Our lobbies, clinics and showrooms have hours when nobody sits at the front desk. We need a wheeled reception robot with a face screen and no arms, which greets visitors, answers by voice and touch, leads them to a room and drives back to its charger.

1. Volume: 400 a year. The maker is a small builder of sheet-metal and plastic equipment. That volume carries no steel moulds for large parts, and assembly is bench work with hand tools.
2. Size: at most 550 mm wide and 550 mm long, 1,050 to 1,350 mm high. It must turn round within a 700 mm circle.
3. Mass: 28 kg at most.
4. Screen: 12-inch class, touch, its centre 900 to 1,150 mm above the floor.
5. Duty: leads at 0.6 m/s, and works eight hours on one charge. Allow 36 W on average, at 24 V.
6. Floors: smooth indoor floors, 10 mm sills taken forwards, and 1:12 ramps, on which it must hold with the power off.
7. Stability: a 20 N push at screen height, from any side, must not topple it.
8. People and stairs: it stops before a downward step. A front contact of 20 N or less stops it. A standing adult can reach an emergency stop that cuts the drive supply.
9. Moving it by hand: one person can push it aside when it is switched off or its battery is low, with an obvious place to hold.
10. Charging: our dock has two contact plates 48 mm apart, centred 38 mm above the floor, and gives 2 A. A 5.5 x 2.1 mm charger plug must also fit.
11. Care: it is wiped with a damp cloth. The battery is changed without taking the body off.
12. Looks: it should look slight in a lobby, with no fixings in view from the front.

**Design reasoning**

**What the brief fixes**

The hard pair is a head at about 1 m on a base that turns within 700 mm. I work with 22 kg, or 216 N, and an estimated centre of mass 231 mm up and 2 mm ahead of the axle. The load cases are 20 N at the screen's centre (1,033 mm), a 10 mm sill, a 1:12 ramp and a stop ahead of stairs.

**Turning in a narrow aisle**

1. *Two driven wheels on an axle in the middle, with four castors.* The farthest point from the turning centre is the rear castor hood, at 283 mm, so the robot turns in about 570 mm. With the axle at the rear castors, the bumper's nose would swing at about 430 mm and need 860.

2. *Gearmotors back to back.* Each is 160 mm long with its brake and encoder, and they end 6 mm apart. This sets the 376 mm track. The 125 mm wheels give 0.79 m/s at 120 rpm.

**Grip without losing the castors' footing**

3. *Each wheel rides on a sprung trailing arm.* With six wheels fixed to one plate, a hollow would leave the tyres hanging. The arm lets the tyre drop about 10 mm.

4. *Each tyre carries only 50 N at rest.* The spring gives 7.2 N/mm x 18 mm x 13/63 = 27 N, and the drive's own weight adds the rest. At 100 N per tyre, a forward push of under 2 N would lift the rear castors.

5. *Thrust makes the missing grip.* The pivot lies 63 mm ahead of the axle and 37.5 mm up, so forward thrust presses the tyres down by 37.5/63 = 0.6 of itself. At a friction of 0.6 they push with 60/(1 - 0.36) = 94 N. The front castors ask about 65 N at a 10 mm sill, rolling drag included.

6. *Torque.* 94 N asks 94 x 0.0625/2 = 2.9 N m per wheel, and the motor gives 3.6 rated. The ramp asks about 0.8 with rolling drag. A 4 mm key passes the 9 N m peak: 1,500 N on 1.5 x 12 mm of the aluminium hub is 83 MPa, and the hub yields at about 275. The arm pivots on a 10 mm shoulder screw in two plain bushes. The gearbox bearings see up to 216 N, 25 mm ahead of their face, which the supplier must confirm.

**A head on two thin legs**

7. *Two steel tubes, not one column.* A central column would have to pass through the electronics tray above the motors. Two tubes stand on steel towers over the drives and leave an open frame. This looks slight, and its arch at 895 mm is the handhold.

8. *Tube 20 x 1.5 mm.* A 20 N push at the screen gives 10 N x 0.88 m = 8.8 N m per tube. On a section modulus of 375 mm³ that is 24 MPa. The tubes' bending lets the head sway about 3 mm; 12 x 1 tubes would allow about 20.

**Large skins without steel moulds**

9. *Two vacuum-formed ABS shells, 3 mm thick.* They meet at one seam round the flanks and the opening, and both draw away from it with 3° of draft. A separate deck and leg covers would put more joints in view. A TPE strip laps the seam against drips.

10. *Fixings stay behind.* Six screws hold the front shell from inside. Seven hold the rear shell, in 6.5 mm holes under heavy washers, which take up the welded frame's scatter. The bumper's two outer posts are bonded under its top and screwed from below, because screw heads on top could just be made out there, in the 3 mm gap under the lip.

11. *One unbroken face.* A 3 mm clear acrylic cover, pierced only by four small microphone ports, lies with its touch foil on black foam tape, which seals it and masks the screen's surround. The visor and camera pod are small enough to injection mould.

**Stop, hold, let go**

12. *Brakes that hold without power.* Each gives 0.2 N m x 25 = 5 N m at the wheel, where the ramp asks 0.6. Pushing would then only skid the tyres. So a held button 73 mm above the arch, under the thumb, frees both brakes and keeps the drives dead.

13. *Emergency stop on a ledge behind the brow.* It is pressed downward, inside the castors' footprint, so using it can't tip the robot. Its contacts open two relays in the driver's supply.

14. *Floating bumper.* It leads the shell by 12 mm and trips after 2, at 0.86 N/mm x 13 mm = 11 N plus friction. Sonars slow the robot to 0.15 m/s near anything.

15. *Drop sensors look 240 mm ahead of the front castor wheels.* Braking unloads the tyres, which leaves 60/1.36 = 44 N, or 2 m/s². From 0.79 m/s, with 30 ms of delay, it stops in about 180 mm.

**Energy and leads**

16. *A 24 V, 15 Ah pack holds 360 Wh.* Eight hours at 36 W take 288. The pack sits on a tray that is a hatch in the 5 mm steel chassis plate.

17. *No lead runs outside.* Power climbs the right tube; data and the stop lead climb the left. The motor leads have loops for the arms' swing. The rear shell's leads are long enough to plug in with the shell held off.

**Making**

- Shells, skirt, bumper: ABS, vacuum formed over one tool each, then routed or drilled. They need draft and rounded edges.
- Chassis plate, towers, brackets: steel, laser cut and bent to an inside radius of one thickness, powder coated; the drop sensors' brackets are zinc plated.
- Head frame, board tray, bumper carrier: laser-cut aluminium.
- Arms, pivot blocks: milled aluminium. Hubs, posts, charge pins: turned.
- Tubes: bent at three diameters, then welded in a jig to foot, ear and boss.
- Face cover, trim, light guides: laser-cut acrylic.
- Bought: gearmotors, castors, battery, motor driver, converter, display, computer, camera, sensors, switches, seam strip, fasteners.

**Assembly**

1. Build each drive on its arm. Set it on its dowels, push it forward against both and screw it down.
2. Stand in the slack spring, screw on the tower, then load the spring with the tower's screw.
3. Add castors, driver, scanner bracket, bumper carrier, scanner and charge contacts.
4. Add the battery strap, board tray and boards, then skirt, lights and bumper. Two screws hold the bumper from above, and two from below go into the posts bonded in it.
5. Bolt on the tubes, pull the leads through and mount the loaded head frame.
6. Build the face on the front shell at the bench, slide the shell on, screw it from behind and plug in the face's two USB leads and the lead of the two sonars in its lip.
7. Plug in the rear shell's leads and close it. Screw the battery up from below.

For service, the rear shell comes off first. The front shell then comes off with its face on.

**Check against the brief**

1. Volume and tooling: met. Only the visor, the pod and the tyre need steel moulds, and all three are small.
2. Size: met, 478 x 490 x 1,197 mm, turning in about 570.
3. Mass: met on the 22 kg estimate; to be weighed.
4. Screen: met, 12.1 inch, centre at 1,033 mm.
5. Duty: speed met, 0.79 m/s. Eight hours met on the 36 W allowance, but only with a new pack: the robot shuts down with a fifth of its charge left, which is just what remains, so an aged pack falls short. It must be a 20 Ah pack, about a third larger and 0.7 kg heavier, in a bay to suit: with a quarter of its capacity lost it still gives 480 x 0.75 x 0.8 = 288 Wh.
6. Ramp: holding met, as it takes 216/12 = 18 N and the braked tyres grip with 44 N even facing downhill, though it rocks on its tyres at the top edge, where the wheel arms give only 2 mm upward of the 7 it asks. That stays open until a run over the edge shows whether the arms' upper stops must be raised. Sill: to be tested while rolling, when it should pass. Missed from a standstill: starting with the tyres against a square 10 mm edge asks a friction of 0.65, and I reckon with 0.6. The tyres need a compound proved to grip such an edge, or else the wheels must grow. Sills are for forward travel only.
7. Stability: missed forwards. The rear castors lift at about 14 N. If the push grows slowly, the robot goes over only near 216 x (0.127 - 0.018)/1.03 = 23 N, where 0.018 m is how far the centre of mass has moved once the wheel arms hang at their stops. A sudden 20 N push gathers enough swing on the way to topple it. The front castors must move 50 mm forward, together with the scanner, the bumper, its sensors and the shell's lip above them, which raises the 23 N to about 216 x (0.177 - 0.013)/1.03 = 34 N; the sudden push must then be tested. The robot becomes 540 mm long and turns in about 620. Backward and sideways it holds by calculation, to be tested: with the castors swung inward it goes over backward at 216 x (0.162 - 0.015)/1.03 = 31 N, and sideways, propped on a tyre, at 216 x (0.188 - 0.008)/1.03 = 38 N.
8. Steps: to be tested. Backwards, the sensors see only 105 mm past the wheels, so it backs at 0.2 m/s. Front contact: to be tested on the bumper, and missed at the corners beside it, which have no contact switch; nor have the sides and rear. The front corners need contact strips that stop it at 20 N or less. Emergency stop: met, at 1,187 mm, but the brow hides it from the front, so its ledge must rise until the red head shows.
9. Pushing: to be tested. With the robot off or its battery low it takes an estimated 15 N, but pushed forwards at the arch the rear castors lift from about 16 N. So until the front castors have moved, which raises this to about 23 N, it must be started gently, or pulled backwards, where it stands firmer. A pack that has cut itself off must first be woken by the charger, as there is no mechanical release. That is a miss: the brakes need a hand release that works without current and springs back.
10. Charging: met, pins 48 mm apart at 38 mm, and a 5.5 x 2.1 socket. At the dock's 2 A, the 12 Ah of a full day take at least six hours.
11. Care: to be tested with a damp cloth at the seam, the microphone ports and the vents in the head's back. Battery change met, with four screws and a plug, but from below, so the robot must be laid down.
12. Looks: met, with no fixings in view from the front. Slightness is for you to judge.

The model that follows has none of these changes yet. Its release waits for the front castors, the corner strips, the stop button's ledge, the hand release, the tyres' grip, and the larger pack with its bay.

design.py (build123d, millimetres) builds the pieces and their assembly, and ends with product, the parts list, where each made piece names the folder of its shop programs. Its other words: bodies: what moves as one, the first standing still; joins: how the copies of a body hold; joints: a tree, each at 0 in the pose drawn; stops: copies that meet at the end of a range; rolls: how it runs on the floor; springs: their two ends; cables: drawn only; order: each copy with the way it comes from, and how far; show: about six seconds of the product at work; along: threaded on before the wire is fixed; bends: pressed aside as the other moves; yearly: how many are made in a year; spec: the ratings, loads, sizes and flows of such a product; drives: what moves each axis. Part 1 of 4:

FILE: design.py
import functools
import math
from bisect import bisect
from itertools import accumulate

from build123d import *


# ---------------------------------------------------------------- Body shells
WALL = 3  # vacuum-formed ABS
DRAFT = 3  # away from the seam, to the front and to the rear
CREASE = 7  # radius on the edges of the front and rear faces
SEAM = 0.2  # each shell stops this short of the middle
RIM_Z = 103  # lower edge of the shells
TILT = 16  # the face leans back by this
CHIN_Y, CHIN_Z = -34, 885  # the shell's face at the lowest point of the glass
HEAD_DEPTH = 100
SEAM_KNEE_Z, SEAM_KNEE = 905, 70  # the seam turns from upright to the face's lean, over this length to each side
# z, half width at the seam, reach to the front, reach to the rear, fullness
BODY_ROWS = [
    (80, 240, 233, 208, 2.5), (130, 237, 234, 206, 2.5), (180, 227, 232, 200, 2.5), (230, 210, 205, 180, 2.6),
    (300, 184, 165, 150, 2.7), (400, 146, 140, 120, 2.7), (500, 111, 135, 100, 2.7), (600, 86, 132, 90, 2.7),
    (700, 76, 130, 86, 2.7), (760, 78, 130, 86, 2.7), (810, 85, 126, 92, 2.7), (850, 100, 112, 100, 2.7),
    (885, 120, 95, 104, 2.7), (935, 147, 84, 106, 2.7), (985, 165, 81, 106, 2.7), (1035, 172, 81, 104, 2.8),
    (1075, 166, 80, 96, 2.9), (1110, 152, 77, 78, 3), (1138, 126, 72, 58, 3), (1164, 80, 60, 36, 3)]
BODY_HEIGHTS = [*range(BODY_ROWS[0][0], 1100, 25), *range(1100, BODY_ROWS[-1][0] + 1, 8)]
# front face from the side: an arc from the lip, then a curve up the struts that runs into the face's plane
SCOOP_Y, SCOOP_Z, SCOOP_R, SCOOP_FROM, SCOOP_TO = -354, 358, 268, 15, 66
FRONT_LINE = [(-80, 350), (-66, 460), (-58, 600), (-56, 740), (-53, 805)]
FACE_FROM = -25  # the face's plane begins here, measured up its slope from the chin
# rear face from the side
TAIL_Y, TAIL_Z, TAIL_SLOPE, TAIL_LENGTH = 232, 100, 30, 100
REAR_LINE = [(110, 198), (85, 275), (60, 390), (43, 520)]
WAIST_BACK_Y, WAIST_BACK_Z = 37, (660, 760)
BACK_FROM = 70  # the flat back of the head begins here
# the opening between the struts at the seam: half width, z
DECK_Z, DECK_HALF, ARCH_Z = 152, 40, 895
OPENING = [(88, 159), (116, 184), (127, 225), (121, 275), (100, 360), (77, 460), (55, 560), (40, 650), (36, 725), (39, 795), (44, 845), (39, 870), (23, 888)]
BROW_HALF, BROW_FOOT_Z, BROW_EAVE_Z, BROW_TOP_Z, BROW_DEPTH = 87, 1115, 1186, 1197, 36
BROW_CORNER, BROW_EDGE = 7.5, 5
NAPE_W, NAPE_H, NAPE_CORNER, NAPE_BLEND, NAPE_BACK_Y = 76, 60, 12, 4, 165  # a ledge behind the brow
STOP_Y, STOP_Z = 140, 1148  # the stop button stands on it: pressed downward and between the castors, it can't tip the robot

FACE = Plane((0, CHIN_Y, CHIN_Z), (1, 0, 0), (0, -math.cos(math.radians(TILT)), math.sin(math.radians(TILT))))  # x across, y up the face, z out of it
LEAN = math.tan(math.radians(TILT))
SIDES = (-1, 1)
FRONT, REAR = -1, 1
ON = (Align.CENTER, Align.CENTER, Align.MIN)
UNDER = (Align.CENTER, Align.CENTER, Align.MAX)


def on_face(up, out=0):
    """y and z of a place on the face's middle line."""
    spot = FACE.from_local_coords((0, up, out))
    return spot.Y, spot.Z


def seam_y(z):
    past = z - SEAM_KNEE_Z
    return LEAN * (max(past, 0) if abs(past) > SEAM_KNEE else (past + SEAM_KNEE) ** 2 / (4 * SEAM_KNEE))


def body_row(z):
    """The sizes of BODY_ROWS at any height, on a smooth curve through them."""
    k = min(max(bisect([r[0] for r in BODY_ROWS], z) - 1, 0), len(BODY_ROWS) - 2)
    before, a, b, after = (BODY_ROWS[min(max(k + i, 0), len(BODY_ROWS) - 1)] for i in (-1, 0, 1, 2))
    step = b[0] - a[0]
    t = (z - a[0]) / step

    def rate(p, q, r, i):
        low, high = q[0] - p[0], r[0] - q[0]
        if not low or not high:
            return (r[i] - p[i]) / (low + high)
        return ((q[i] - p[i]) / low * high + (r[i] - q[i]) / high * low) / (low + high)

    return [(1 + 2 * t) * (1 - t) ** 2 * a[i] + t * t * (3 - 2 * t) * b[i] + step * t * (1 - t) * ((1 - t) * rate(before, a, b, i) - t * rate(a, b, after, i)) for i in range(1, 5)]


def flank_point(side, z, turn):
    """A point of the body's flank; turn runs from 0 at the seam to 90 on the middle line."""
    half, front, rear, n = body_row(z)
    reach = front if side == FRONT else rear
    c, s = abs(math.cos(math.radians(turn))), math.sin(math.radians(turn))
    r = (c ** n + abs(s) ** n) ** (-1 / n)
    return Vector((half - math.tan(math.radians(DRAFT)) * reach * r * s) * r * c, seam_y(z) + side * reach * r * s, z)


def under_flank(side, z, turn, inset):
    """That point, moved level until it lies inset below the skin."""
    along = flank_point(side, z, turn + 0.1) - flank_point(side, z, turn - 0.1) if turn < 90 else Vector(-1, 0, 0)
    out = Vector(along.Y, -along.X, 0).normalized() * side
    slope = (flank_point(side, z + 0.5, turn) - flank_point(side, z - 0.5, turn)).dot(out)
    return flank_point(side, z, turn) - out * inset * math.hypot(1, slope)


def flank_section(side, z, inset):
    """Half a level section of the body, inset below its skin, and a little past the seam."""
    points = [under_flank(side, z, turn, inset) for turn in range(-8, 91, 7)]
    points += [Vector(-p.X, p.Y, z) for p in points[-2::-1]]
    return Wire([Edge.make_spline(points, parameters=list(range(len(points)))), Edge.make_line(points[-1], points[0])])


def shifted(points, ways, by):
    """A smooth curve through points, with those directions at its ends, moved square to itself (to its left for by > 0)."""
    points, ways = [Vector(*p) for p in points], [Vector(*w) for w in ways]
    run = [0, *accumulate((b - a).length for a, b in zip(points, points[1:]))]
    curve = Edge.make_spline(points, ways, parameters=run, scale=False).geom_adaptor()
    steps = sorted(run + [a + (b - a) * k / 3 for a, b in zip(run, run[1:]) for k in (1, 2)])
    moved = [Vector(curve.Value(t)) + Vector(-curve.DN(t, 1).Y(), curve.DN(t, 1).X()).normalized() * by for t in steps]
    return Edge.make_spline(moved, ways, parameters=steps, scale=False)


def side_view(side, inset):
    """The body's front or rear face as seen from the side, closed far behind the seam."""
    up = (math.sin(math.radians(TILT)), math.cos(math.radians(TILT)))
    with BuildSketch(Plane.YZ) as view:
        with BuildLine():
            if side == FRONT:
                toe = CenterArc((SCOOP_Y, SCOOP_Z), SCOOP_R + inset, SCOOP_FROM - 90, SCOOP_TO - SCOOP_FROM)
                way = (math.cos(math.radians(SCOOP_TO)), math.sin(math.radians(SCOOP_TO)))
                knee = (SCOOP_Y + SCOOP_R * way[1], SCOOP_Z - SCOOP_R * way[0])
                add(neck := shifted([knee, *FRONT_LINE, on_face(FACE_FROM)], (way, up), -inset))
                top = Line(neck @ 1, on_face(400, -inset))
            else:
                way = (-math.cos(math.radians(TAIL_SLOPE)), math.sin(math.radians(TAIL_SLOPE)))
                knee = (TAIL_Y + TAIL_LENGTH * way[0], TAIL_Z + TAIL_LENGTH * way[1])
                low, high = ((WAIST_BACK_Y, z) for z in WAIST_BACK_Z)
                add(leg := shifted([knee, *REAR_LINE, low], (way, (0, 1)), inset))
                toe = Line(leg @ 0 - Vector(*way) * TAIL_LENGTH, leg @ 0)
                add(neck := shifted([high, on_face(BACK_FROM, -HEAD_DEPTH)], ((0, 1), up), inset))
                Line(leg @ 1, neck @ 0)
                top = Line(neck @ 1, on_face(400, inset - HEAD_DEPTH))
            Polyline(top @ 1, (-side * 300, (top @ 1).Y), (-side * 300, 0), ((toe @ 0).X, 0), toe @ 0)
        make_face()
    return view.sketch


@functools.cache
def opening_edge(grow):
    """From the level deck up one strut, through the arch and down the other, as x and z."""
    half = [(DECK_HALF, DECK_Z), *OPENING]
    return shifted([*half, (0, ARCH_Z), *[(-x, z) for x, z in half[::-1]]], ((1, 0), (1, 0)), -grow)


def opening_section(y, grow):
    """The opening between the struts at y."""
    edge = Plane.XZ.offset(-y) * opening_edge(grow)
    return Wire([edge, Edge.make_line(edge @ 1, edge @ 0)])


def brow_section(y, shrink):
    """The raised block over the face, seen from the front."""
    rise = BROW_TOP_Z - BROW_EAVE_Z
    half, top, radius = BROW_HALF - shrink, BROW_TOP_Z - shrink, (BROW_HALF ** 2 + rise ** 2) / (2 * rise) - shrink
    eave = top - radius + math.sqrt(radius ** 2 - half ** 2)
    with BuildSketch(Plane.XZ.offset(-y)) as section:
        with BuildLine():
            ThreePointArc((-half, eave), (0, top), (half, eave))
            Polyline((half, eave), (half, BROW_FOOT_Z), (-half, BROW_FOOT_Z), (-half, eave))
        make_face()
        fillet(section.vertices().group_by(Axis.Y)[-1], BROW_CORNER - shrink)
    return section.sketch


def nape_section(y, inset):
    """The ledge of the stop button, seen from behind."""
    shrink = inset + (y - STOP_Y) * math.tan(math.radians(DRAFT))
    with BuildSketch(Plane.XZ.offset(-y)) as section:
        with Locations((0, STOP_Z - NAPE_H / 2)):
            RectangleRounded(NAPE_W - 2 * shrink, NAPE_H - 2 * shrink, NAPE_CORNER - shrink)
    return section.sketch


def creases(part, view):
    """The edges round the front or rear face, which the side view has cut."""
    outline = view.faces()[0].outer_wire()
    cut = lambda edge: all(outline.distance_to((0, (edge @ t).Y, (edge @ t).Z)) < 0.01 for t in (0.3, 0.7))
    faces = [f for f in part.faces() if all(cut(e) for e in f.edges())]
    edges = [e for f in faces for e in f.edges()]
    return [e for e in edges if sum(e.is_same(other) for other in edges) == 1]


@functools.cache
def half_body(side, inset):
    """The front or rear half of the body as a solid, inset below its skin; it reaches a little past the seam and below the rim."""
    lean = math.tan(math.radians(DRAFT))
    brow_y, view = seam_y(BROW_EAVE_Z), side_view(side, inset)
    reach = BROW_DEPTH - inset if side == REAR else 2 * BROW_DEPTH
    with BuildPart() as brow:
        loft([brow_section(brow_y - side * 30, inset - 30 * lean), brow_section(brow_y + side * reach, inset + reach * lean)])
        if side == FRONT:
            extrude(view, amount=300, both=True, mode=Mode.INTERSECT)
        end = brow.faces().filter_by(GeomType.PLANE).sort_by(Axis.Y)[0 if side == FRONT else -1]
        fillet(end.edges().sort_by(Axis.Z)[1:], BROW_EDGE - inset)
    with BuildPart() as nape:
        loft([nape_section(brow_y, inset), nape_section(NAPE_BACK_Y - inset, inset)])
        fillet(nape.faces().sort_by(Axis.Y)[-1].edges(), CREASE - inset)
    with BuildPart() as body:
        add(Solid.make_loft([flank_section(side, z, inset) for z in BODY_HEIGHTS]))
        extrude(view, amount=300, both=True, mode=Mode.INTERSECT)
        add(Solid.make_loft([opening_section(side * y, inset + y * lean) for y in (-40, 260)], ruled=True), mode=Mode.SUBTRACT)
        fillet(creases(body, view), CREASE - inset)
        add(brow.part)
        if side == REAR:
            add(nape.part)
            fillet(body.edges(Select.NEW), NAPE_BLEND + inset)
    return body.part


def beyond_seam(side, gap):
    """All that lies on the other shell's side."""
    low, high = SEAM_KNEE_Z - SEAM_KNEE, SEAM_KNEE_Z + SEAM_KNEE
    with BuildPart() as rest:
        with BuildSketch(Plane.YZ):
            with BuildLine():
                y = side * gap
                Bezier((y, low), (y, SEAM_KNEE_Z), (y + seam_y(high), high))
                Polyline((y + seam_y(high), high), (y + seam_y(1250), 1250), (-side * 300, 1250), (-side * 300, 0), (y, 0), (y, low))
            make_face()
        extrude(amount=300, both=True)
    return rest.part


@functools.cache
def shell(side):
    with BuildPart() as half:
        add(half_body(side, 0))
        add(beyond_seam(side, SEAM), mode=Mode.SUBTRACT)
        split(bisect_by=Plane.XY.offset(RIM_Z))
        add(half_body(side, WALL), mode=Mode.SUBTRACT)
    return half.part


# ---------------------------------------------------------------- Catalogue units, to their data sheets
CASTOR_D = 50  # wheel diameter
CASTOR_W = 20  # tread width
CASTOR_H = 70  # total height, floor to plate top
CASTOR_PL = 60  # plate length
CASTOR_PW = 60  # plate width
CASTOR_PT = 2  # plate thickness
CASTOR_HX = 48  # bolt holes apart, along the plate's length
CASTOR_HY = 48  # bolt holes apart, along its width
CASTOR_HOLE = 6.2  # bolt hole
CASTOR_OFF = 23  # axle behind the swivel axis
CASTOR_HUB = 25  # hub length, between the fork's legs
CASTOR_AXLE = 6  # axle bolt
CASTOR_T = 2  # fork sheet thickness
CASTOR_RACE = 40  # diameter of the swivel bearing
CASTOR_RH = 8  # height of the swivel bearing


def make_castor_plate():
    with BuildPart() as plate:
        with Locations((0, 0, -CASTOR_PT / 2)):
            Box(CASTOR_PL, CASTOR_PW, CASTOR_PT)
        fillet(plate.edges().filter_by(Axis.Z), 2.5 * CASTOR_PT)
        with GridLocations(CASTOR_HX, CASTOR_HY, 2, 2):
            Hole(CASTOR_HOLE / 2)
        with Locations((0, 0, -CASTOR_PT)):  # upper ball race
            Cone(0.36 * CASTOR_RACE, 0.46 * CASTOR_RACE, 0.45 * CASTOR_RH, rotation=(180, 0, 0), align=(Align.CENTER, Align.CENTER, Align.MIN))
        floor = CASTOR_PT + CASTOR_RH + CASTOR_T
        with Locations((0, 0, -floor / 2 - 0.2)):  # king pin, riveted under the fork
            Cylinder(CASTOR_AXLE / 2 + 1, floor + 0.4 - CASTOR_PT)
        with Locations((0, 0, -floor - 0.2)):
            Cone(0.8 * CASTOR_AXLE + 1, 0.6 * CASTOR_AXLE, 0.3 * CASTOR_AXLE, rotation=(180, 0, 0), align=(Align.CENTER, Align.CENTER, Align.MIN))
        Cylinder(0.8 * CASTOR_AXLE, CASTOR_PT, mode=Mode.SUBTRACT)  # the pin's head lies sunk in the plate
    return plate.part


def make_castor_fork():
    top, axle = -CASTOR_PT - CASTOR_RH, CASTOR_D / 2 - CASTOR_H
    with BuildPart() as fork:
        with BuildSketch(Plane.YZ):  # bent sheet: a crown and two legs
            with Locations((0, top - CASTOR_H)):
                RectangleRounded(CASTOR_HUB + 2 * CASTOR_T, 2 * CASTOR_H, 2.5 * CASTOR_T)
                RectangleRounded(CASTOR_HUB, 2 * CASTOR_H - 2 * CASTOR_T, 1.5 * CASTOR_T, mode=Mode.SUBTRACT)
        extrude(amount=2 * CASTOR_D, both=True)
        with BuildSketch(Plane.XZ):  # outline from the side
            with Locations((-CASTOR_OFF, axle)):
                Circle(1.3 * CASTOR_AXLE)
            with Locations((0, top - CASTOR_RH / 2)):
                Rectangle(CASTOR_RACE, CASTOR_RH)
            make_hull()
        extrude(amount=CASTOR_D, both=True, mode=Mode.INTERSECT)
        with Locations((0, 0, top)):  # lower ball race
            Cone(CASTOR_RACE / 2, 0.46 * CASTOR_RACE, 0.5 * CASTOR_RH, align=(Align.CENTER, Align.CENTER, Align.MIN))
        with Locations((0, 0, top)):
            Cylinder(CASTOR_AXLE / 2 + 1.1, 3 * CASTOR_RH, mode=Mode.SUBTRACT)
        with Locations(Location((-CASTOR_OFF, 0, axle), (90, 0, 0))):
            Cylinder(CASTOR_AXLE / 2, CASTOR_HUB + 2 * CASTOR_T + 1.6 * CASTOR_AXLE)
        for side in (-1, 1):  # bolt head and nut
            with BuildSketch(Plane((-CASTOR_OFF, side * (CASTOR_HUB / 2 + CASTOR_T), axle), (1, 0, 0), (0, side, 0))):
                RegularPolygon(0.8 * CASTOR_AXLE, 6, major_radius=False)
            extrude(amount=0.65 * CASTOR_AXLE)
    return fork.part


def make_castor_wheel():
    with BuildPart() as wheel:
        with Locations(Location((-CASTOR_OFF, 0, CASTOR_D / 2 - CASTOR_H), (90, 0, 0))):
            Cylinder(CASTOR_D / 2, CASTOR_W)
        fillet(wheel.edges().filter_by(GeomType.CIRCLE), 0.16 * CASTOR_W)
        for side in (-1, 1):
            with Locations(Location((-CASTOR_OFF, side * CASTOR_W / 2, CASTOR_D / 2 - CASTOR_H), (90, 0, 0))):
                Cylinder(0.38 * CASTOR_D, 0.06 * CASTOR_W, mode=Mode.SUBTRACT)  # the rim lies in from the tread
                Cylinder(0.33 * CASTOR_D, 0.6 * CASTOR_W, mode=Mode.SUBTRACT)
        with Locations(Location((-CASTOR_OFF, 0, CASTOR_D / 2 - CASTOR_H), (90, 0, 0))):
            Cylinder(0.9 * CASTOR_AXLE + 2, CASTOR_HUB - 0.4)
            Cylinder(CASTOR_AXLE / 2 + 0.1, 2 * CASTOR_HUB, mode=Mode.SUBTRACT)
    return wheel.part


SPACER_M = 3  # thread, major diameter
SPACER_AF = 5.5  # width across flats
SPACER_DEPTH = 10  # thread depth from each end


def make_spacer_standoff(length):
    with BuildPart() as standoff:
        Cylinder(0.59 * SPACER_AF, length, align=ON)
        chamfer(standoff.edges().filter_by(GeomType.CIRCLE), 0.08 * SPACER_AF)  # turned ends, which cut the hexagon's corners
        with BuildSketch():
            RegularPolygon(SPACER_AF / 2, 6, major_radius=False, rotation=30)
        extrude(amount=length, mode=Mode.INTERSECT)
        with Locations((0, 0, 0), (0, 0, length - SPACER_DEPTH)):
            Cylinder(SPACER_M / 2, SPACER_DEPTH, align=ON, mode=Mode.SUBTRACT)  # threads, at their major diameter
    return standoff.part


STOP_D = 22  # threaded body in the hole
STOP_COLLAR = 29.5  # collar diameter
STOP_COLLAR_H = 11  # collar height
STOP_HEAD = 30  # mushroom head diameter
STOP_HEAD_H = 19  # head height
STOP_RISE = 39  # head's top above the panel, without a key
STOP_TRAVEL = 5  # travel to the latch
STOP_KEY_D = 0  # lock barrel in the head, 0 for twist release
STOP_PANEL = 2  # panel thickness that it is drawn for
STOP_MAX_PANEL = 5  # thickest panel
STOP_NUT = 29  # fixing ring diameter
STOP_NUT_H = 6  # fixing ring height
STOP_DEEP = 47  # depth behind the panel's front, without solder tabs
STOP_BLOCK_W = 10  # width of one contact block
STOP_BLOCK_L = 38  # length of the contact blocks
STOP_BLOCKS = 2  # contact blocks side by side
STOP_SCREW = 5.5  # head of a terminal screw, turned from behind (0: solder tabs)
STOP_TERM_W = 0  # solder tab's width (0: screw terminals)
STOP_TERM_T = 0  # solder tab's thickness
STOP_TERM_L = 0  # solder tab's length


def make_stop_body():
    with BuildPart() as body:
        Cylinder(STOP_COLLAR / 2, STOP_COLLAR_H, align=(Align.CENTER, Align.CENTER, Align.MIN))
        fillet(body.edges().group_by(Axis.Z)[-1], 1.2)
        Cylinder(STOP_D / 2, STOP_MAX_PANEL + STOP_NUT_H + 2, rotation=(180, 0, 0), align=(Align.CENTER, Align.CENTER, Align.MIN))
        with Locations((0, 0, STOP_COLLAR_H)):
            Cylinder(0.41 * STOP_D + 0.15, 2 * STOP_TRAVEL + 2, mode=Mode.SUBTRACT)  # the head's stem slides here
    return body.part


def make_stop_head():
    with BuildPart() as head:
        with Locations((0, 0, STOP_RISE - STOP_HEAD_H / 2)):
            Cylinder(STOP_HEAD / 2, STOP_HEAD_H)
        fillet(head.edges().group_by(Axis.Z)[-1], 0.5 * STOP_HEAD_H)
        fillet(head.edges().group_by(Axis.Z)[0], 1.5)
        with Locations((0, 0, STOP_COLLAR_H - 0.8)):
            Cylinder(0.41 * STOP_D, STOP_RISE - STOP_COLLAR_H - 2, align=(Align.CENTER, Align.CENTER, Align.MIN))
        if STOP_KEY_D:
            with Locations((0, 0, STOP_RISE - 1)):
                Cylinder(STOP_KEY_D / 2, 5, align=(Align.CENTER, Align.CENTER, Align.MIN))
            with Locations((0, 0, STOP_RISE + 4)):
                Box(2, 0.55 * STOP_KEY_D, 6, mode=Mode.SUBTRACT)  # keyway
        else:
            with BuildSketch(Plane.XY.offset(STOP_RISE)):  # arrows that show the way to turn
                for a in (0, 120, 240):
                    SlotArc(CenterArc((0, 0), 0.19 * STOP_HEAD, a, 60), 0.035 * STOP_HEAD)
                    with Locations(Location((0.19 * STOP_HEAD * math.cos(math.radians(a)), 0.19 * STOP_HEAD * math.sin(math.radians(a)), 0), (0, 0, a + 30))):
                        RegularPolygon(0.07 * STOP_HEAD, 3)
            extrude(amount=-0.7, mode=Mode.SUBTRACT)
    return head.part


def make_stop_nut():
    with BuildPart() as nut:
        with Locations((0, 0, -STOP_PANEL - STOP_NUT_H / 2)):
            Cylinder(STOP_NUT / 2, STOP_NUT_H)
            with PolarLocations(STOP_NUT / 2, 12):
                Cylinder(0.05 * STOP_NUT, STOP_NUT_H, mode=Mode.SUBTRACT)
            Cylinder(STOP_D / 2, STOP_NUT_H, mode=Mode.SUBTRACT)
    return nut.part


def make_stop_contacts():
    top = -STOP_MAX_PANEL - STOP_NUT_H - 2
    with BuildPart() as contacts:
        with Locations((0, 0, top - 3)):
            Box(STOP_COLLAR, STOP_COLLAR, 6)  # coupling on the body's end
        fillet(contacts.edges().filter_by(Axis.Z), 2)
        with Locations((0, 0, (top - 6 - STOP_DEEP) / 2)):
            with GridLocations(STOP_BLOCK_W, 0, STOP_BLOCKS, 1):
                Box(STOP_BLOCK_W - 0.3, STOP_BLOCK_L, STOP_DEEP + top - 6)
        if STOP_SCREW:
            with GridLocations(STOP_BLOCK_W, STOP_BLOCK_L, STOP_BLOCKS, 2):
                with Locations((0, 0, 8 - STOP_DEEP)):
                    Box(4.5, 12, 4.5, mode=Mode.SUBTRACT)  # the wire goes in at the block's end
            with GridLocations(STOP_BLOCK_W, STOP_BLOCK_L - 10, STOP_BLOCKS, 2):
                with Locations((0, 0, -STOP_DEEP)):
                    Cylinder(STOP_SCREW / 2 + 0.5, 6, mode=Mode.SUBTRACT)
                with Locations((0, 0, 2.2 - STOP_DEEP)):
                    Cylinder(STOP_SCREW / 2, 2.4)  # terminal screw, sunk
                with Locations((0, 0, 1 - STOP_DEEP)):
                    Box(STOP_SCREW, 1, 1.6, mode=Mode.SUBTRACT)
        else:
            with Locations((0, 0, -STOP_DEEP - STOP_TERM_L / 2)):
                with GridLocations(STOP_BLOCK_W, STOP_BLOCK_L - 1.6 * STOP_TERM_W, STOP_BLOCKS, 2):
                    Box(STOP_TERM_W, STOP_TERM_T, STOP_TERM_L)
    return contacts.part


BUSH_BORE = 10  # shaft diameter of a flanged plain bush; pressed in, it has 0.04 of play
BUSH_OD = 12  # housing bore, H7
BUSH_L = 10  # length in all, flange included
BUSH_FLANGE = 18  # flange diameter
BUSH_T = 1  # flange thickness


def make_pivot_bush():
    with BuildPart() as bush:
        with Locations((0, 0, BUSH_T)):
            Cylinder(BUSH_OD / 2, BUSH_L, align=UNDER)
        chamfer(bush.edges().group_by(Axis.Z)[0], 0.4)
        Cylinder(BUSH_FLANGE / 2, BUSH_T, align=ON)
        Hole(BUSH_BORE / 2 + 0.01)
    return bush.part


LUG_HOLE = 4.3  # hole in the palm
LUG_B = 8  # palm width
LUG_T = 1.6  # palm thickness
LUG_L = 18  # length overall
LUG_TUBE = 4.2  # tube diameter
LUG_INNER = 2.6  # tube bore
LUG_BARREL = 7  # tube length for the crimp


def make_earth_lug():
    end = LUG_L - LUG_B / 2
    with BuildPart() as lug:
        with BuildSketch():
            Circle(LUG_B / 2)
            with Locations((LUG_B / 4, 0)):
                Rectangle(LUG_B / 2 + 0.2, LUG_B)
            Circle(LUG_HOLE / 2, mode=Mode.SUBTRACT)
        extrude(amount=LUG_T)
        with BuildSketch(Plane.YZ.offset(LUG_B / 2)):  # the flat palm opens into the tube
            with Locations((0, LUG_T / 2)):
                RectangleRounded(LUG_B, LUG_T, 0.2 * LUG_T)
        with BuildSketch(Plane.YZ.offset(end - LUG_BARREL)):
            with Locations((0, LUG_TUBE / 2)):
                RectangleRounded(LUG_TUBE, LUG_TUBE, LUG_TUBE / 2 - 0.02)  # as good as round
        loft()
        with BuildSketch(Plane.YZ.offset(end - LUG_BARREL)):
            with Locations((0, LUG_TUBE / 2)):
                Circle(LUG_TUBE / 2)
        extrude(amount=LUG_BARREL)
        with BuildSketch(Plane.YZ.offset(end)):
            with Locations((0, LUG_TUBE / 2)):
                Circle(LUG_INNER / 2)
        extrude(amount=-LUG_BARREL, mode=Mode.SUBTRACT)
        with Locations((end - LUG_BARREL + 1.3, 0, LUG_TUBE)):
            Cylinder(0.8, LUG_TUBE, mode=Mode.SUBTRACT)  # to see that the wire is home
    return lug.part


# ---------------------------------------------------------------- Face
GLASS_T, TRIM_W, TRIM_T, FACE_PLAY = 3, 4, 3, 0.3
GLUE_LINE, FACE_TAPE, TAPE_IN = 0.1, 0.5, 0.3  # the clear cover, its trim and the visor lie on one sheet of black foam tape, which seals them
GLASS_LINE = [(0, 21), (22, 17), (46, 5), (72, 0), (100, 11), (120, 42), (140, 85), (154, 128), (159, 165), (152, 203), (135, 238), (110, 261), (83, 275)]  # across, up the face
VISOR_HALF, VISOR_FOOT, VISOR_EAVE, VISOR_TOP = 82, 250, 305, 316
CHEEK_W, CHEEK_H, CHEEK_CORNER, CAP_H = 17, 16, 12, 11
POD_FOOT, POD_TOP, POD_H, POD_SCREW_X, POD_OUT = 257, 301, 16, 54, FACE_TAPE + GLASS_T
EYE_W, EYE_H, EYE_UP, EYE_T, EYE_LEDGE = 72, 19, 277, 2, 2  # the camera's window, clear to light and infrared
CAMERA_W, CAMERA_H, CAMERA_D, CAMERA_SCREW_X = 84, 18, 11, 22.5
LEAD_HOLE = 16  # passes the grip of a USB-C or DC plug
SCREEN_W, SCREEN_H, SCREEN_UP = 261, 163, 154
LCD_W, LCD_H, LCD_T, LCD_PLAY, FOIL_T = 276, 178, 5.5, 0.5, 0.3  # a 12.1 inch 16:10 panel behind the shell's wall, and the touch foil on the cover
TOUCH_UP, TOUCH_L, TOUCH_W, TOUCH_H, TOUCH_TAIL_X, TOUCH_HOLE = 56, 44, 14, 10, -48, 14  # the foil's tail goes through the shell to its board inside the chin
TOUCH_SLIT = 1  # the tape is only slit for the tail, and hides the hole
SCREEN_GAP, SCREEN_CORNER = 1, 4
MIC_UP, MIC_PORT_D = 40, 2.5  # the microphones listen through the chin
MIC_PORTS = [(x, MIC_UP) for x in (-36, -12, 12, 36)]
LEDGE_SCREWS = [(side * x, up) for x, up in ((100, 50), (92, 254)) for side in SIDES]
POD_SCREWS = [(side * POD_SCREW_X, EYE_UP) for side in SIDES]
CAMERA_SCREWS = [(side * CAMERA_SCREW_X, EYE_UP) for side in SIDES]
CLEAR = {2: 2.4, 2.5: 2.9, 3: 3.4, 4: 4.5, 5: 5.5, 6: 6.6}  # ISO 273 holes for screws
SUNK = 2.24  # ISO 10642 head, in diameters
POD_ROUND, POD_BOSS_D, POD_PILOT = 9, 6.5, 2.3
MOULD_WALL, MOULD_DRAFT, MOULD_FILLET = 2.5, 1, 0.7  # visor and pod


def glass_edge(grow):
    """The edge of the face glass from one side of the visor round the chin to the other, as points."""
    points = [Vector(-x, up) for x, up in GLASS_LINE[:0:-1]] + [Vector(*p) for p in GLASS_LINE]
    curve = Edge.make_spline(points)
    return [curve @ (k / 72) + Vector((curve % (k / 72)).Y, -(curve % (k / 72)).X).normalized() * grow for k in range(73)]


def glass_outline(grow):
    with BuildSketch() as outline:
        with BuildLine():
            edge = Spline(glass_edge(grow))
            Line(edge @ 1, edge @ 0)
        make_face()
    return outline.sketch


def visor_outline(inset):
    with BuildSketch() as outline:
        with BuildLine():
            ThreePointArc((-VISOR_HALF, VISOR_EAVE), (0, VISOR_TOP), (VISOR_HALF, VISOR_EAVE))
            Polyline((VISOR_HALF, VISOR_EAVE), (VISOR_HALF, VISOR_FOOT), (-VISOR_HALF, VISOR_FOOT), (-VISOR_HALF, VISOR_EAVE))
        make_face()
        fillet(outline.vertices().filter_by_position(Axis.Y, VISOR_EAVE - 1, VISOR_EAVE + 1), 4)
        fillet(outline.vertices().group_by(Axis.Y)[0], CHEEK_CORNER)
        offset(amount=-inset)
    return outline.sketch


def face_sheet(thickness):
    outline, notch = glass_outline(0), visor_outline(-FACE_PLAY)
    with BuildPart() as sheet:
        extrude(outline, amount=thickness, dir=(0, 0, 1))
        extrude(notch, amount=thickness, dir=(0, 0, 1), mode=Mode.SUBTRACT)
        with Locations(*MIC_PORTS):
            Hole(MIC_PORT_D / 2)
    return sheet.part


def make_face_panel():
    return face_sheet(GLASS_T)


def make_touch_foil():
    """It backs the whole cover, so the tape seals on one flat face; its tracks run beside the screen to a bond in the chin."""
    return face_sheet(FOIL_T)


def make_face_tape():
    outlines = glass_outline(FACE_PLAY + TRIM_W - TAPE_IN), visor_outline(TAPE_IN)
    with BuildPart() as tape:
        for outline in outlines:
            extrude(outline, amount=FACE_TAPE, dir=(0, 0, 1))
        with Locations((0, SCREEN_UP)):
            Box(SCREEN_W + 2 * TAPE_IN, SCREEN_H + 2 * TAPE_IN, 2 * FACE_TAPE, mode=Mode.SUBTRACT)
        with Locations(*MIC_PORTS, *POD_SCREWS, *CAMERA_SCREWS):
            Hole(CLEAR[3] / 2)
        with Locations((0, EYE_UP)):
            Hole(LEAD_HOLE / 2)
        with Locations((TOUCH_TAIL_X, TOUCH_UP)):
            Box(TOUCH_SLIT, TOUCH_HOLE, 2 * FACE_TAPE, mode=Mode.SUBTRACT)
    return tape.part


def make_face_trim():
    with BuildPart() as trim:
        with BuildSketch():
            with BuildLine():
                inner, outer = Spline(glass_edge(FACE_PLAY)), Spline(glass_edge(FACE_PLAY + TRIM_W))
                Line(inner @ 0, outer @ 0)
                Line(inner @ 1, outer @ 1)
            make_face()
        extrude(amount=TRIM_T)
    return trim.part


def sharp_edges(core):
    """The sharp outside edges of a mould's core above the parting face: the piece's inside corners."""
    def sharp(edge):
        middle = edge @ 0.5
        normals = [face.normal_at(middle) for face in core.faces() if any(edge.is_same(e) for e in face.edges())]
        return len(normals) == 2 and normals[0].dot(normals[1]) < 0.98 and not core.is_inside(middle + (normals[0] - normals[1]).normalized() * 0.05)

    return [edge for edge in core.edges() if edge.bounding_box().max.Z > 0.01 and sharp(edge)]


def visor_body(inset):
    """The visor as a solid, or its hollow: two cheeks, and a cap over the camera pod."""
    outline = visor_outline(inset)
    with BuildPart() as body:
        extrude(outline, amount=CHEEK_H, dir=(0, 0, 1), taper=MOULD_DRAFT)
        with BuildSketch(Plane.YZ) as side:
            foot, top = VISOR_FOOT - 0.5, VISOR_TOP + 1
            Polygon((foot, -CHEEK_H), (top, -CHEEK_H), (top, CAP_H - 5), (POD_TOP, CAP_H + 3), (EYE_UP, CHEEK_H - 0.5), (foot, CHEEK_H - 0.5), align=None)
            fillet(side.vertices().group_by(Axis.X)[0].sort_by(Axis.Y)[-1], CHEEK_H - GLASS_T - 1)
            fillet(side.vertices().filter_by_position(Axis.X, POD_TOP - 1, POD_TOP + 1), 20)
            offset(amount=-inset)
        extrude(amount=VISOR_HALF + 1, both=True, mode=Mode.INTERSECT)
        with BuildSketch(Plane.XY.offset(0 if inset else GLASS_T)):  # the pod's bay
            with Locations((0, POD_TOP + FACE_PLAY + inset)):
                RectangleRounded(2 * (VISOR_HALF - CHEEK_W + inset), VISOR_TOP, 0.5 + inset, align=(Align.CENTER, Align.MAX))
        extrude(amount=CHEEK_H, taper=-MOULD_DRAFT, mode=Mode.SUBTRACT)
    return body.part


def make_visor():
    outside, hollow = visor_body(0), visor_body(MOULD_WALL)
    with BuildPart() as visor:
        add(outside)
        add(hollow, mode=Mode.SUBTRACT)
        with Locations(*POD_SCREWS, *CAMERA_SCREWS):
            Hole(CLEAR[3] / 2)
        with Locations((0, EYE_UP)):
            Hole(LEAD_HOLE / 2)
    return visor.part


def pod_body(inset):
    with BuildPart() as body:
        with BuildSketch():
            with Locations((0, (POD_FOOT + POD_TOP) / 2)):
                Rectangle(2 * (VISOR_HALF - CHEEK_W - 2 * FACE_PLAY - inset), POD_TOP - POD_FOOT - 2 * inset)
        extrude(amount=POD_H - inset, taper=MOULD_DRAFT)
        fillet(body.edges().filter_by(Axis.X).group_by(Axis.Z)[-1], POD_ROUND - inset)
    return body.part


def pod_hollow():
    """The room inside the pod, round its two screw bosses and the ledge of its window."""
    room = pod_body(MOULD_WALL)
    with BuildPart() as hollow:
        add(room)
        with BuildSketch():
            with Locations(*POD_SCREWS):
                Circle(POD_BOSS_D / 2)
        extrude(amount=POD_H, taper=-MOULD_DRAFT, mode=Mode.SUBTRACT)
        with BuildSketch(Plane.XY.offset(CAMERA_D + 0.5)):
            with Locations((0, EYE_UP)):
                RectangleRounded(EYE_W + 2 * EYE_LEDGE, EYE_H + 2 * EYE_LEDGE, 2 + EYE_LEDGE)
        extrude(amount=POD_H, taper=-MOULD_DRAFT, mode=Mode.SUBTRACT)
        fillet(sharp_edges(hollow.part), MOULD_FILLET)
        with BuildSketch():
            with Locations(*POD_SCREWS):
                Circle(POD_PILOT / 2)
        extrude(amount=POD_H - MOULD_WALL, taper=MOULD_DRAFT / 2)
    return hollow.part


def make_camera_pod():
    outside, hollow = pod_body(0), pod_hollow()
    with BuildPart() as pod:
        add(outside)
        add(hollow, mode=Mode.SUBTRACT)
        with Locations((0, EYE_UP)):
            Box(EYE_W - 2 * EYE_LEDGE, EYE_H - 2 * EYE_LEDGE, POD_H, align=ON, mode=Mode.SUBTRACT)
        with BuildSketch(Plane.XY.offset(POD_H)):
            with Locations((0, EYE_UP)):
                RectangleRounded(EYE_W + 2 * FACE_PLAY, EYE_H + 2 * FACE_PLAY, 2)
        extrude(amount=-EYE_T - 0.5, mode=Mode.SUBTRACT)
    return pod.part


def make_camera_window():
    with BuildPart() as window:
        with BuildSketch():
            RectangleRounded(EYE_W, EYE_H, 2)
        extrude(amount=EYE_T)
    return window.part


# ---------------------------------------------------------------- Lip band
BAND_T = 1
BAND_R = SCOOP_R - GLUE_LINE - BAND_T / 2
BAND_OUT = [(0, 122), (70, 125), (118, 137), (150, 159), (164, 186), (167, 213)]  # across, z
BAND_IN = [(0, 140), (76, 144), (112, 155), (136, 173), (146, 193), (148, 213)]
LIP_SENSOR_X, LIP_SENSOR_Z, LIP_BEZEL = 36, 131, 20
LIP_HOLE = 17


def scoop_turn(z):
    """Degrees up the scoop's arc from its lowest point."""
    return math.degrees(math.acos((SCOOP_Z - z) / SCOOP_R))


def band_flat():
    """The band's outline, unrolled: across, and along the arc."""
    out, inner = ([Vector(x, BAND_R * math.radians(scoop_turn(z))) for x, z in line] for line in (BAND_OUT, BAND_IN))
    with BuildSketch() as flat:
        with BuildLine():
            edges = [Spline([Vector(-p.X, p.Y) for p in line[:0:-1]] + line) for line in (out, inner)]
            for end in (0, 1):
                ThreePointArc(edges[0] @ end, (edges[0] @ end + edges[1] @ end) / 2 + Vector(0, (out[-1].X - inner[-1].X) / 2), edges[1] @ end)
        make_face()
    return flat.sketch


def lip_sensor_place(side):
    turn = scoop_turn(LIP_SENSOR_Z)
    return Pos(side * LIP_SENSOR_X, SCOOP_Y, SCOOP_Z) * Rot(turn, 0, 0) * Pos(0, 0, -SCOOP_R)


def make_lip_band():
    def rolled(p):
        return Vector(p.X, SCOOP_Y + BAND_R * math.sin(p.Y / BAND_R), SCOOP_Z - BAND_R * math.cos(p.Y / BAND_R))

    square_on = Plane(Pos(0, SCOOP_Y, SCOOP_Z) * Rot((scoop_turn(BAND_OUT[0][1]) + scoop_turn(BAND_OUT[-1][1])) / 2, 0, 0))
    edges = band_flat().edges()
    with BuildPart() as band:
        with BuildSketch(Plane.YZ):
            with BuildLine():
                arcs = [CenterArc((SCOOP_Y, SCOOP_Z), r, SCOOP_FROM - 90, SCOOP_TO - SCOOP_FROM) for r in (BAND_R + BAND_T / 2, BAND_R - BAND_T / 2)]
                for end in (0, 1):
                    Line(arcs[0] @ end, arcs[1] @ end)
            make_face()
        extrude(amount=200, both=True)
        with BuildSketch(square_on):
            with BuildLine():
                for edge in edges:
                    Spline([tuple(square_on.to_local_coords(rolled(edge @ (k / 36))))[:2] for k in range(37)])
            make_face()
        extrude(amount=-2 * SCOOP_R, mode=Mode.INTERSECT)
        with Locations(*[lip_sensor_place(side) for side in SIDES]):
            Cylinder(LIP_BEZEL / 2 + FACE_PLAY, 10, mode=Mode.SUBTRACT)
    return band.part


# ---------------------------------------------------------------- The two shells
BACK = Plane(FACE.location * Pos(0, 0, -HEAD_DEPTH) * Rot(0, 180, 0))  # the flat back of the head, z out of it
TAIL = Plane(Pos(0, TAIL_Y, TAIL_Z) * Rot(-TAIL_SLOPE, 0, 0) * Pos(0, -60, 0))  # the middle of the slope behind the deck
CORE_X, CORE_Y, BOSS_Z = 60, -8, 710  # the steel tubes in the struts
BACK_SCREWS = [(side * 112, up) for up in (115, 205) for side in SIDES]
REAR_HOLE, WASHER_D, WASHER_T = 6.5, 12, 1.6  # M4 under DIN 7349 washers, with 1.25 each way for the welded frame and for heat
STOP, STOP_HOLE = Pos(0, STOP_Y, STOP_Z) * Rot(-DRAFT, 0, 0) * Rot(0, 0, 90), 22.5
SPEAKERS = [(side * 82, 163) for side in SIDES]
VENT_D, VENT_PITCH = 4, 8
GRILLES = [(x + VENT_PITCH * (i + j / 2), up + VENT_PITCH * j * math.sin(math.pi / 3)) for x, up in SPEAKERS for i in range(-2, 3) for j in range(-2, 3) if abs(i + j) < 3]
VENTS = [(k * VENT_PITCH, up) for up in (84, 92) for k in range(-5, 6)] + [(side * k * VENT_PITCH, 238) for side in SIDES for k in range(6, 12)]
SWITCH_X, SWITCH_HOLE, JACK_HOLE = 42, 20.5, 8.3  # main switch and charge socket
SWITCH_BLOCK_D, SWITCH_LEAD_DEEP = 15, 15  # a push switch's terminal block, and where the lead enters it
RELEASE_UP = 115  # the brake release button lies under the thumb of a hand that holds the arch from behind
RELEASE = BACK.location * Pos(0, RELEASE_UP)


def front_holes():
    """Each round hole of the front shell: its place on the skin, with z outward, its diameter and its countersink."""
    return ([(lip_sensor_place(side), LIP_HOLE, 0) for side in SIDES]
            + [(FACE.location * Pos(*p), CLEAR[3], 3 * SUNK) for p in LEDGE_SCREWS]
            + [(FACE.location * Pos(*p), CLEAR[3], 0) for p in POD_SCREWS + CAMERA_SCREWS]
            + [(FACE.location * Pos(*p), MIC_PORT_D, 0) for p in MIC_PORTS]
            + [(FACE.location * Pos(0, EYE_UP), LEAD_HOLE, 0), (FACE.location * Pos(TOUCH_TAIL_X, TOUCH_UP), TOUCH_HOLE, 0)])


def rear_screw_places():
    return ([BACK.location * Pos(*p) for p in BACK_SCREWS] + [Pos(side * CORE_X, WAIST_BACK_Y, BOSS_Z) * Rot(-90, 0, 0) for side in SIDES] + [TAIL.location])


def rear_holes():
    """Each hole of the rear shell, as for the front."""
    return ([(place, REAR_HOLE, 0) for place in rear_screw_places()]
            + [(BACK.location * Pos(*p), VENT_D, 0) for p in GRILLES + VENTS]
            + [(STOP, STOP_HOLE, 0), (RELEASE, SWITCH_HOLE, 0), (TAIL.location * Pos(SWITCH_X, 0), SWITCH_HOLE, 0), (TAIL.location * Pos(-SWITCH_X, 0), JACK_HOLE, 0)])


def bores(holes):
    """What drills take out of a wall at those holes."""
    with BuildPart() as chips:
        for place, d, sunk in holes:
            with Locations(place):
                Cylinder(d / 2, 4 * WALL)
                if sunk:
                    with Locations((0, 0, 0.5)):
                        Cone(0, sunk / 2 + 0.5, sunk / 2 + 0.5, align=UNDER)
    return chips.part

def screen_window():
    """The window for the screen as the router sees it from behind: x and z."""
    with BuildSketch() as window:
        with Locations((0, on_face(SCREEN_UP)[1])):
            RectangleRounded(SCREEN_W + 2 * SCREEN_GAP, (SCREEN_H + 2 * SCREEN_GAP) * math.cos(math.radians(TILT)), SCREEN_CORNER)
    return window.sketch


def make_front_shell():
    window = Plane.XZ * screen_window()
    with BuildPart() as front:
        add(shell(FRONT))
        extrude(window, amount=100, both=True, mode=Mode.SUBTRACT)
        add(bores(front_holes()), mode=Mode.SUBTRACT)
    return front.part


def make_rear_shell():
    with BuildPart() as rear:
        add(shell(REAR))
        add(bores(rear_holes()), mode=Mode.SUBTRACT)
    return rear.part


# ---------------------------------------------------------------- The seam, all of it
# A lap strip is bonded inside the front shell's edge all round, with its fin against that edge. The rear shell slides over its lead-in
# and squeezes its bead and its fin by a fifth, so the two edges stay flush and nothing drips through.
LAP_T = 1.5
LAP_FACE = [(-10, 0), (-SEAM, 0), (-SEAM, 1.5), (0.3, 1.5), (0.3, -0.3), (3, -0.3), (4, 0.6), (5, 0.6), (10, -1.2)]  # across the seam, outward
LAP_BACK = [(-10, -LAP_T), (0, -LAP_T), (10, -1.8)]
LAP_LINE = LAP_FACE + LAP_BACK[::-1]
LAP_INSET, LAP_KNEE_Z = WALL + GLUE_LINE, 1158  # at the knee it is folded from the flank up into the brow


def lap_on_opening(across, out):
    """One edge of the strip, all round the opening between the struts."""
    edge, steps, points = opening_edge(0), 180, []
    for k in range(steps + 1):
        spot, way = edge @ (k / steps), edge % (k / steps)
        deep = (FRONT if across < 0 else REAR) * (seam_y(spot.Y) + across)
        point = spot + Vector(way.Y, -way.X) * (LAP_INSET - out + deep * math.tan(math.radians(DRAFT)))
        points.append(Vector(point.X, seam_y(point.Y) + across, point.Y))
    return Wire([Edge.make_spline(points, parameters=list(range(steps + 1))), Edge.make_line(points[-1], points[0])])


def make_deck_lap():
    """Across the deck, up the inside of both struts and through the arch, where its ends butt."""
    edges = [lap_on_opening(*corner) for corner in LAP_LINE]
    with BuildPart() as lap:
        add(Solid(Shell([face for a, b in zip(edges, edges[1:] + edges) for face in Shell.make_loft([a, b], ruled=True).faces()])))
    return lap.part


def lap_on_flank(z):
    """The strip's level section on the right flank."""
    points = []
    for across, out in LAP_LINE:
        side, reach = (FRONT, body_row(z)[1]) if across < 0 else (REAR, body_row(z)[2])
        points.append((under_flank(side, z, math.degrees(math.atan(abs(across) / reach)), LAP_INSET - out).X, seam_y(z) + across, z))
    return Wire.make_polygon(points)


def lap_on_brow(edge, t):
    """The strip's section square to an edge of the brow's outline."""
    spot, normal = edge @ t, (edge % t).cross(Vector(0, 1, 0))
    normal *= math.copysign(1, normal.dot(spot - Vector(0, 0, BROW_FOOT_Z)))
    points = []
    for across, out in LAP_LINE:
        deep = (FRONT if across < 0 else REAR) * (seam_y(spot.Z) + across - seam_y(BROW_EAVE_Z))
        point = spot + normal * (out - deep * math.tan(math.radians(DRAFT)))
        points.append((point.X, seam_y(point.Z) + across, point.Z))
    return Wire.make_polygon(points)


def make_flank_lap():
    """Up one flank, over the brow and down the other."""
    with BuildPart() as flank:
        add(Solid.make_loft([lap_on_flank(z) for z in BODY_HEIGHTS]))
        split(bisect_by=Plane.XY.offset(RIM_Z))
        with Locations((0, 0, BROW_FOOT_Z)):
            Box(2 * (BROW_HALF - LAP_INSET - LAP_T), 2 * HEAD_DEPTH, BROW_TOP_Z - BROW_FOOT_Z, align=ON, mode=Mode.SUBTRACT)
    outline = brow_section(0, LAP_INSET).edges().sort_by(Axis.Z)[1:]
    with BuildPart() as lap:
        for edge in outline:
            add(Solid.make_loft([lap_on_brow(edge, k / 6) for k in range(7)]))
        split(bisect_by=Plane.XY.offset(LAP_KNEE_Z))
        add(flank.part)
        mirror(flank.part, Plane.YZ)
    return lap.part


# ---------------------------------------------------------------- Skirt, bumper and lights
SKIRT_Z, SKIRT_TOP, SKIRT_IN, SKIRT_ROUND = 45, 100, 6, 6  # its top edge lies SKIRT_IN inside the shells' rim; its flanks widen downward by the draft
FRONT_CASTOR, REAR_CASTOR = (155, -152), (140, 183)
HOOD_R, HOOD_ROUND, HOOD_TOP = 53, 30, 96  # the domes over the front castors
TAIL_HOOD_ROUND, TAIL_HOOD_TOP = 14, 90  # one hood over both rear castors
BUMPER_NOSE_Y, BUMPER_R, BUMPER_HALF, BUMPER_Z = -246, 360, 137, 54  # the bar between the domes, at its lower edge
BUMPER_BACK_Y, BUMPER_TRAVEL, BUMPER_GAP, NOTCH_R = -199, 12, 3, 7  # it leads the shell's lip by its whole travel
SONAR_XS, SONAR_Z, SONAR_D, SONAR_BEZEL, SONAR_DEEP = (15.5, 60, 90, 124), 78, 16, 18, 12  # the front drop sensors look through the outermost mouths
REAR_SONAR_X, REAR_SONAR_Z = 85, 63  # the dock's receiver lies between the two
SKIRT_OPENING = [(80, -152), (80, -95), (186, -95), (207, -52), (207, 52), (186, 82), (22, 82), (22, 168)]  # right half
SKIRT_POSTS = [(side * x, y) for x, y in ((108, -106), (100, 92)) for side in SIDES]
GUIDE_T, GUIDE_W, GUIDE_FROM, GUIDE_TO, STRIP_W = 2, 17, -190, 56, 4  # the blue light between shell and skirt


def both_halves(half):
    """An outline from its right half."""
    return half + [(-x, y) for x, y in half[::-1]]


@functools.cache
def rim_curve():
    half = [flank_point(FRONT, RIM_Z, turn) for turn in range(90, 0, -15)] + [flank_point(REAR, RIM_Z, turn) for turn in range(0, 91, 15)]
    return Edge.make_spline([Vector(p.X, p.Y) for p in half] + [Vector(-p.X, p.Y) for p in half[-2:0:-1]], periodic=True)


def rim_point(t, grow, z=0):
    """A point of the shells' lower rim, grown outward and laid at height z; t runs round from the front."""
    curve = rim_curve()
    return curve @ t + Vector((curve % t).Y, -(curve % t).X).normalized() * grow + Vector(0, 0, z)


def rim_where(test):
    """The first place on the rim's right half that passes the test."""
    return bisect(range(5000), False, key=lambda k: test(k / 10000)) / 10000


def skirt_grow(z):
    return (SKIRT_TOP - z) * math.tan(math.radians(DRAFT)) - SKIRT_IN


@functools.cache
def skirt_body(inset):
    """The skirt as a solid, inset below its skin; it reaches a little below its lower edge."""
    lean, foot, steps = math.tan(math.radians(DRAFT)), SKIRT_Z - 10, 32

    def ring(z):
        front, *flank, rear = (rim_point(k / steps, skirt_grow(z) - inset, z) for k in range(steps // 2 + 1))
        run = [rim_curve().length * k / steps for k in range(steps // 2 + 1)]
        right = Edge.make_spline([Vector(0, front.Y, z), *flank, Vector(0, rear.Y, z)], [(1, 0, 0), (-1, 0, 0)], parameters=run, scale=False)
        return Wire([right, right.mirror(Plane.YZ)])

    with BuildPart() as hood:
        Cone(HOOD_R - inset + (SKIRT_Z - foot + 1) * lean, HOOD_R - inset - (HOOD_TOP - inset - SKIRT_Z) * lean, HOOD_TOP - inset - foot + 1, align=ON)
        fillet(hood.edges().group_by(Axis.Z)[-1], HOOD_ROUND - inset)
    with BuildPart() as tail:
        with BuildSketch(Plane.XY.offset(foot - 1)):
            with Locations((0, REAR_CASTOR[1])):
                SlotCenterToCenter(2 * REAR_CASTOR[0], 2 * (HOOD_R - inset + (SKIRT_Z - foot + 1) * lean))
        extrude(amount=TAIL_HOOD_TOP - inset - foot + 1, taper=DRAFT)
        fillet(tail.edges().group_by(Axis.Z)[-1], TAIL_HOOD_ROUND - inset)
    with BuildPart() as body:
        add(Solid.make_loft([ring(foot), ring(SKIRT_TOP - inset)], ruled=True))
        fillet(body.edges().group_by(Axis.Z)[-1], SKIRT_ROUND - inset)
        with Locations(*[Location((side * FRONT_CASTOR[0], FRONT_CASTOR[1], foot - 1), (0, 0, 90 + 45 * side)) for side in SIDES]):
            add(hood.part)
        add(tail.part)
    return body.part


def tail_mouth(x):
    """A mouth in the tail hood's wall, with z outward."""
    return Pos(x, REAR_CASTOR[1] + HOOD_R - (REAR_SONAR_Z - SKIRT_Z) * math.tan(math.radians(DRAFT)), REAR_SONAR_Z) * Rot(DRAFT - 90, 0, 0)


def skirt_holes():
    return [(tail_mouth(k * REAR_SONAR_X), SONAR_D, 0) for k in (-1, 0, 1)] + [(Pos(*p, SKIRT_TOP), CLEAR[5], 0) for p in SKIRT_POSTS]


def skirt_notch():
    """The room that the bumper moves in."""
    with BuildSketch() as notch:
        with Locations((0, BUMPER_BACK_Y + BUMPER_TRAVEL + BUMPER_GAP)):
            RectangleRounded(2 * (BUMPER_HALF + BUMPER_GAP), 2 * HOOD_R, NOTCH_R, align=(Align.CENTER, Align.MAX))
    return notch.sketch


def skirt_opening():
    with BuildSketch() as opening:
        Polygon(*both_halves(SKIRT_OPENING), align=None)
        fillet(opening.vertices(), 6)
    return opening.sketch


def make_skirt():
    opening, notch = Pos(0, 0, SKIRT_TOP) * skirt_opening(), skirt_notch()
    with BuildPart() as skirt:
        add(skirt_body(0))
        split(bisect_by=Plane.XY.offset(SKIRT_Z))
        add(skirt_body(WALL), mode=Mode.SUBTRACT)
        extrude(opening, amount=2 * WALL, both=True, mode=Mode.SUBTRACT)
        extrude(notch, amount=RIM_Z, mode=Mode.SUBTRACT)
        add(bores(skirt_holes()), mode=Mode.SUBTRACT)
    return skirt.part


def bumper_radius(z):
    return BUMPER_R - (z - BUMPER_Z) * math.tan(math.radians(DRAFT))


def bumper_body(inset):
    """The drum that the bumper is a slice of, inset below its skin; it reaches a little below its lower edge."""
    foot, top = BUMPER_Z - 10, SKIRT_TOP - inset
    with BuildPart() as body:
        with Locations((0, BUMPER_NOSE_Y + BUMPER_R, foot)):
            Cone(bumper_radius(foot) - inset, bumper_radius(top) - inset, top - foot, align=ON)
        fillet(body.edges().group_by(Axis.Z)[-1], SKIRT_ROUND - inset)
    return body.part


def bumper_mouths():
    """The mouths in the bumper from left to right, with z outward and y up."""
    radius = bumper_radius(SONAR_Z)
    return [Pos(0, BUMPER_NOSE_Y + BUMPER_R, SONAR_Z) * Rot(0, 0, math.degrees(math.asin(x / radius))) * Pos(0, -radius) * Rot(90 - DRAFT, 0, 0)
            for x in sorted(side * x for x in SONAR_XS for side in SIDES)]


def bumper_holes():
    return [(place, SONAR_D, 0) for place in bumper_mouths()] + [(Pos(*p, SKIRT_TOP), CLEAR[4], 0) for p in BUMPER_POSTS[1:3]]


def make_bumper():
    outside, inside = bumper_body(0), bumper_body(WALL)
    with BuildPart() as bumper:
        add(outside)
        with Locations((0, BUMPER_BACK_Y, BUMPER_Z)):
            Box(2 * BUMPER_HALF, BUMPER_R, SKIRT_TOP, align=(Align.CENTER, Align.MAX, Align.MIN), mode=Mode.INTERSECT)
        add(inside, mode=Mode.SUBTRACT)
        add(bores(bumper_holes()), mode=Mode.SUBTRACT)
    return bumper.part


def rim_strip(outer, inner):
    """A strip along the right side of the rim, between two insets."""
    start, end = (rim_where(lambda t: rim_point(t, 0).Y > y) for y in (GUIDE_FROM, GUIDE_TO))
    with BuildPart() as strip:
        with BuildSketch():
            with BuildLine():
                edges = [Spline([rim_point(start + (end - start) * k / 12, -inset) for k in range(13)]) for inset in (outer, inner)]
                for tip in (0, 1):
                    Line(edges[0] @ tip, edges[1] @ tip)
            make_face()
        extrude(amount=GUIDE_T, dir=(0, 0, 1))
    return strip.part


def make_light_guide():
    return rim_strip(0, GUIDE_W)


def make_led_strip():
    return rim_strip(GUIDE_W + FACE_PLAY, GUIDE_W + FACE_PLAY + STRIP_W)


# ---------------------------------------------------------------- Chassis, all of it
THICK, THIN = 3, 2  # the sheets beside the plate's; each is bent to an inside radius of its thickness
PLATE_Z, PLATE_T = 20, 5
PLATE_TOP = PLATE_Z + PLATE_T
PLATE_LINE = [(26, -227), (50, -185), (102, -185), (102, -128), (130, -100), (176, -100), (176, -78), (168, -70), (168, -22), (140, -22),
              (140, 22), (168, 22), (168, 70), (176, 78), (176, 100), (110, 100), (80, 130), (80, 216)]  # right half; its nose guards the scanner
CLINCH = {3: (4.2, 6.3, 1.5), 4: (5.4, 7.9, 2), 5: (6.4, 8.7, 2), 6: (8.7, 11, 4)}  # press nuts: hole, body, height
STANDOFF_D, STANDOFF_H = 4.2, 8  # press-in standoffs M3
POST_D, POST_LENGTH, POST_THREAD, POST_DRILL = 10, 72, 12, 16
POST_TOP = PLATE_TOP + POST_LENGTH
TRAY_POSTS = [(side * 90, y) for y in (-35, 64) for side in SIDES]
CORE_FOOT_X = 146
TOWER_W, TOWER_Y, TOWER_TOP, TOWER_TOE, TOWER_SCREW_X, TOWER_SCREW_Y = 60, 78, 148, 100, 18, 91
FOOT_SIZE, FOOT_T, FOOT_PITCH, GROMMET_HOLE = 60, 5, 42, 13
CASTOR_ROOM, CASTOR_SEAT = 52, CASTOR_PL / 2 + 3  # the castor sweeps a radius of 48.5
BRACKET_TOE, BRACKET_SCREW_X, BRACKET_SCREW_Y = 90, 75, 18  # inward from the castor's axis; in 5 mm sheet the bracket bears 550 N at the wheel
BRIDGE_SCREWS = [(side * 60, y) for y in (161, 192) for side in SIDES]
TAIL_W, TAIL_TOE_Y, TAIL_HEEL_Y, TAIL_KNEE_Y, TAIL_SCREWS = 26, 106, 142, 161, [(0, 115), (0, 129)]
# The battery goes in from below, through the plate: its tray is the hatch, and presses it against the strap.
BATTERY_L, BATTERY_W, BATTERY_H, BATTERY_Y, BATTERY_LIP, BATTERY_PLAY, PAD_T = 150, 88, 70, -71, 18, 0.8, 2
BATTERY_TOP, BATTERY_PLUG_AT, BATTERY_PLUG, BATTERY_SOCKET = PLATE_Z + BATTERY_H, (15, -102), (16, 8, 25), 7  # XT60
HATCH_L, HATCH_W, HATCH_EAR_W, HATCH_PITCH = 154, 96, 56, 42
STRAP_W, STRAP_SCREW_X, STRAP_TOE = 22, 90, 99
# The scanner hangs ahead of the castor brackets and sees 196 degrees. Three screws draw it against rubber washers, and level its beam by a degree a turn.
SCANNER_Y, SCANNER_SIZE, SCANNER_H, SCANNER_PITCH, SCANNER_TOP, LEVEL_T = -200, 38, 35, 26, 69, 3
SCANNER_WEB_Y, SCANNER_TOE_Y, SCANNER_HALF, SHELF_NOSE = -123, -150, 63, (9, -218)
SCANNER_FOOT_SCREWS = [(side * 52, -139) for side in SIDES]
SCANNER_SCREWS = [(0, SCANNER_Y - SCANNER_PITCH / 2)] + [(side * SCANNER_PITCH / 2, SCANNER_Y + SCANNER_PITCH / 2) for side in SIDES]
SHELF_Z, WEB_FACE_Y, SCANNER_LEAD_Y, LEAD_SLOT = SCANNER_TOP + LEVEL_T, SCANNER_WEB_Y - THICK / 2, -147, (13, 6)
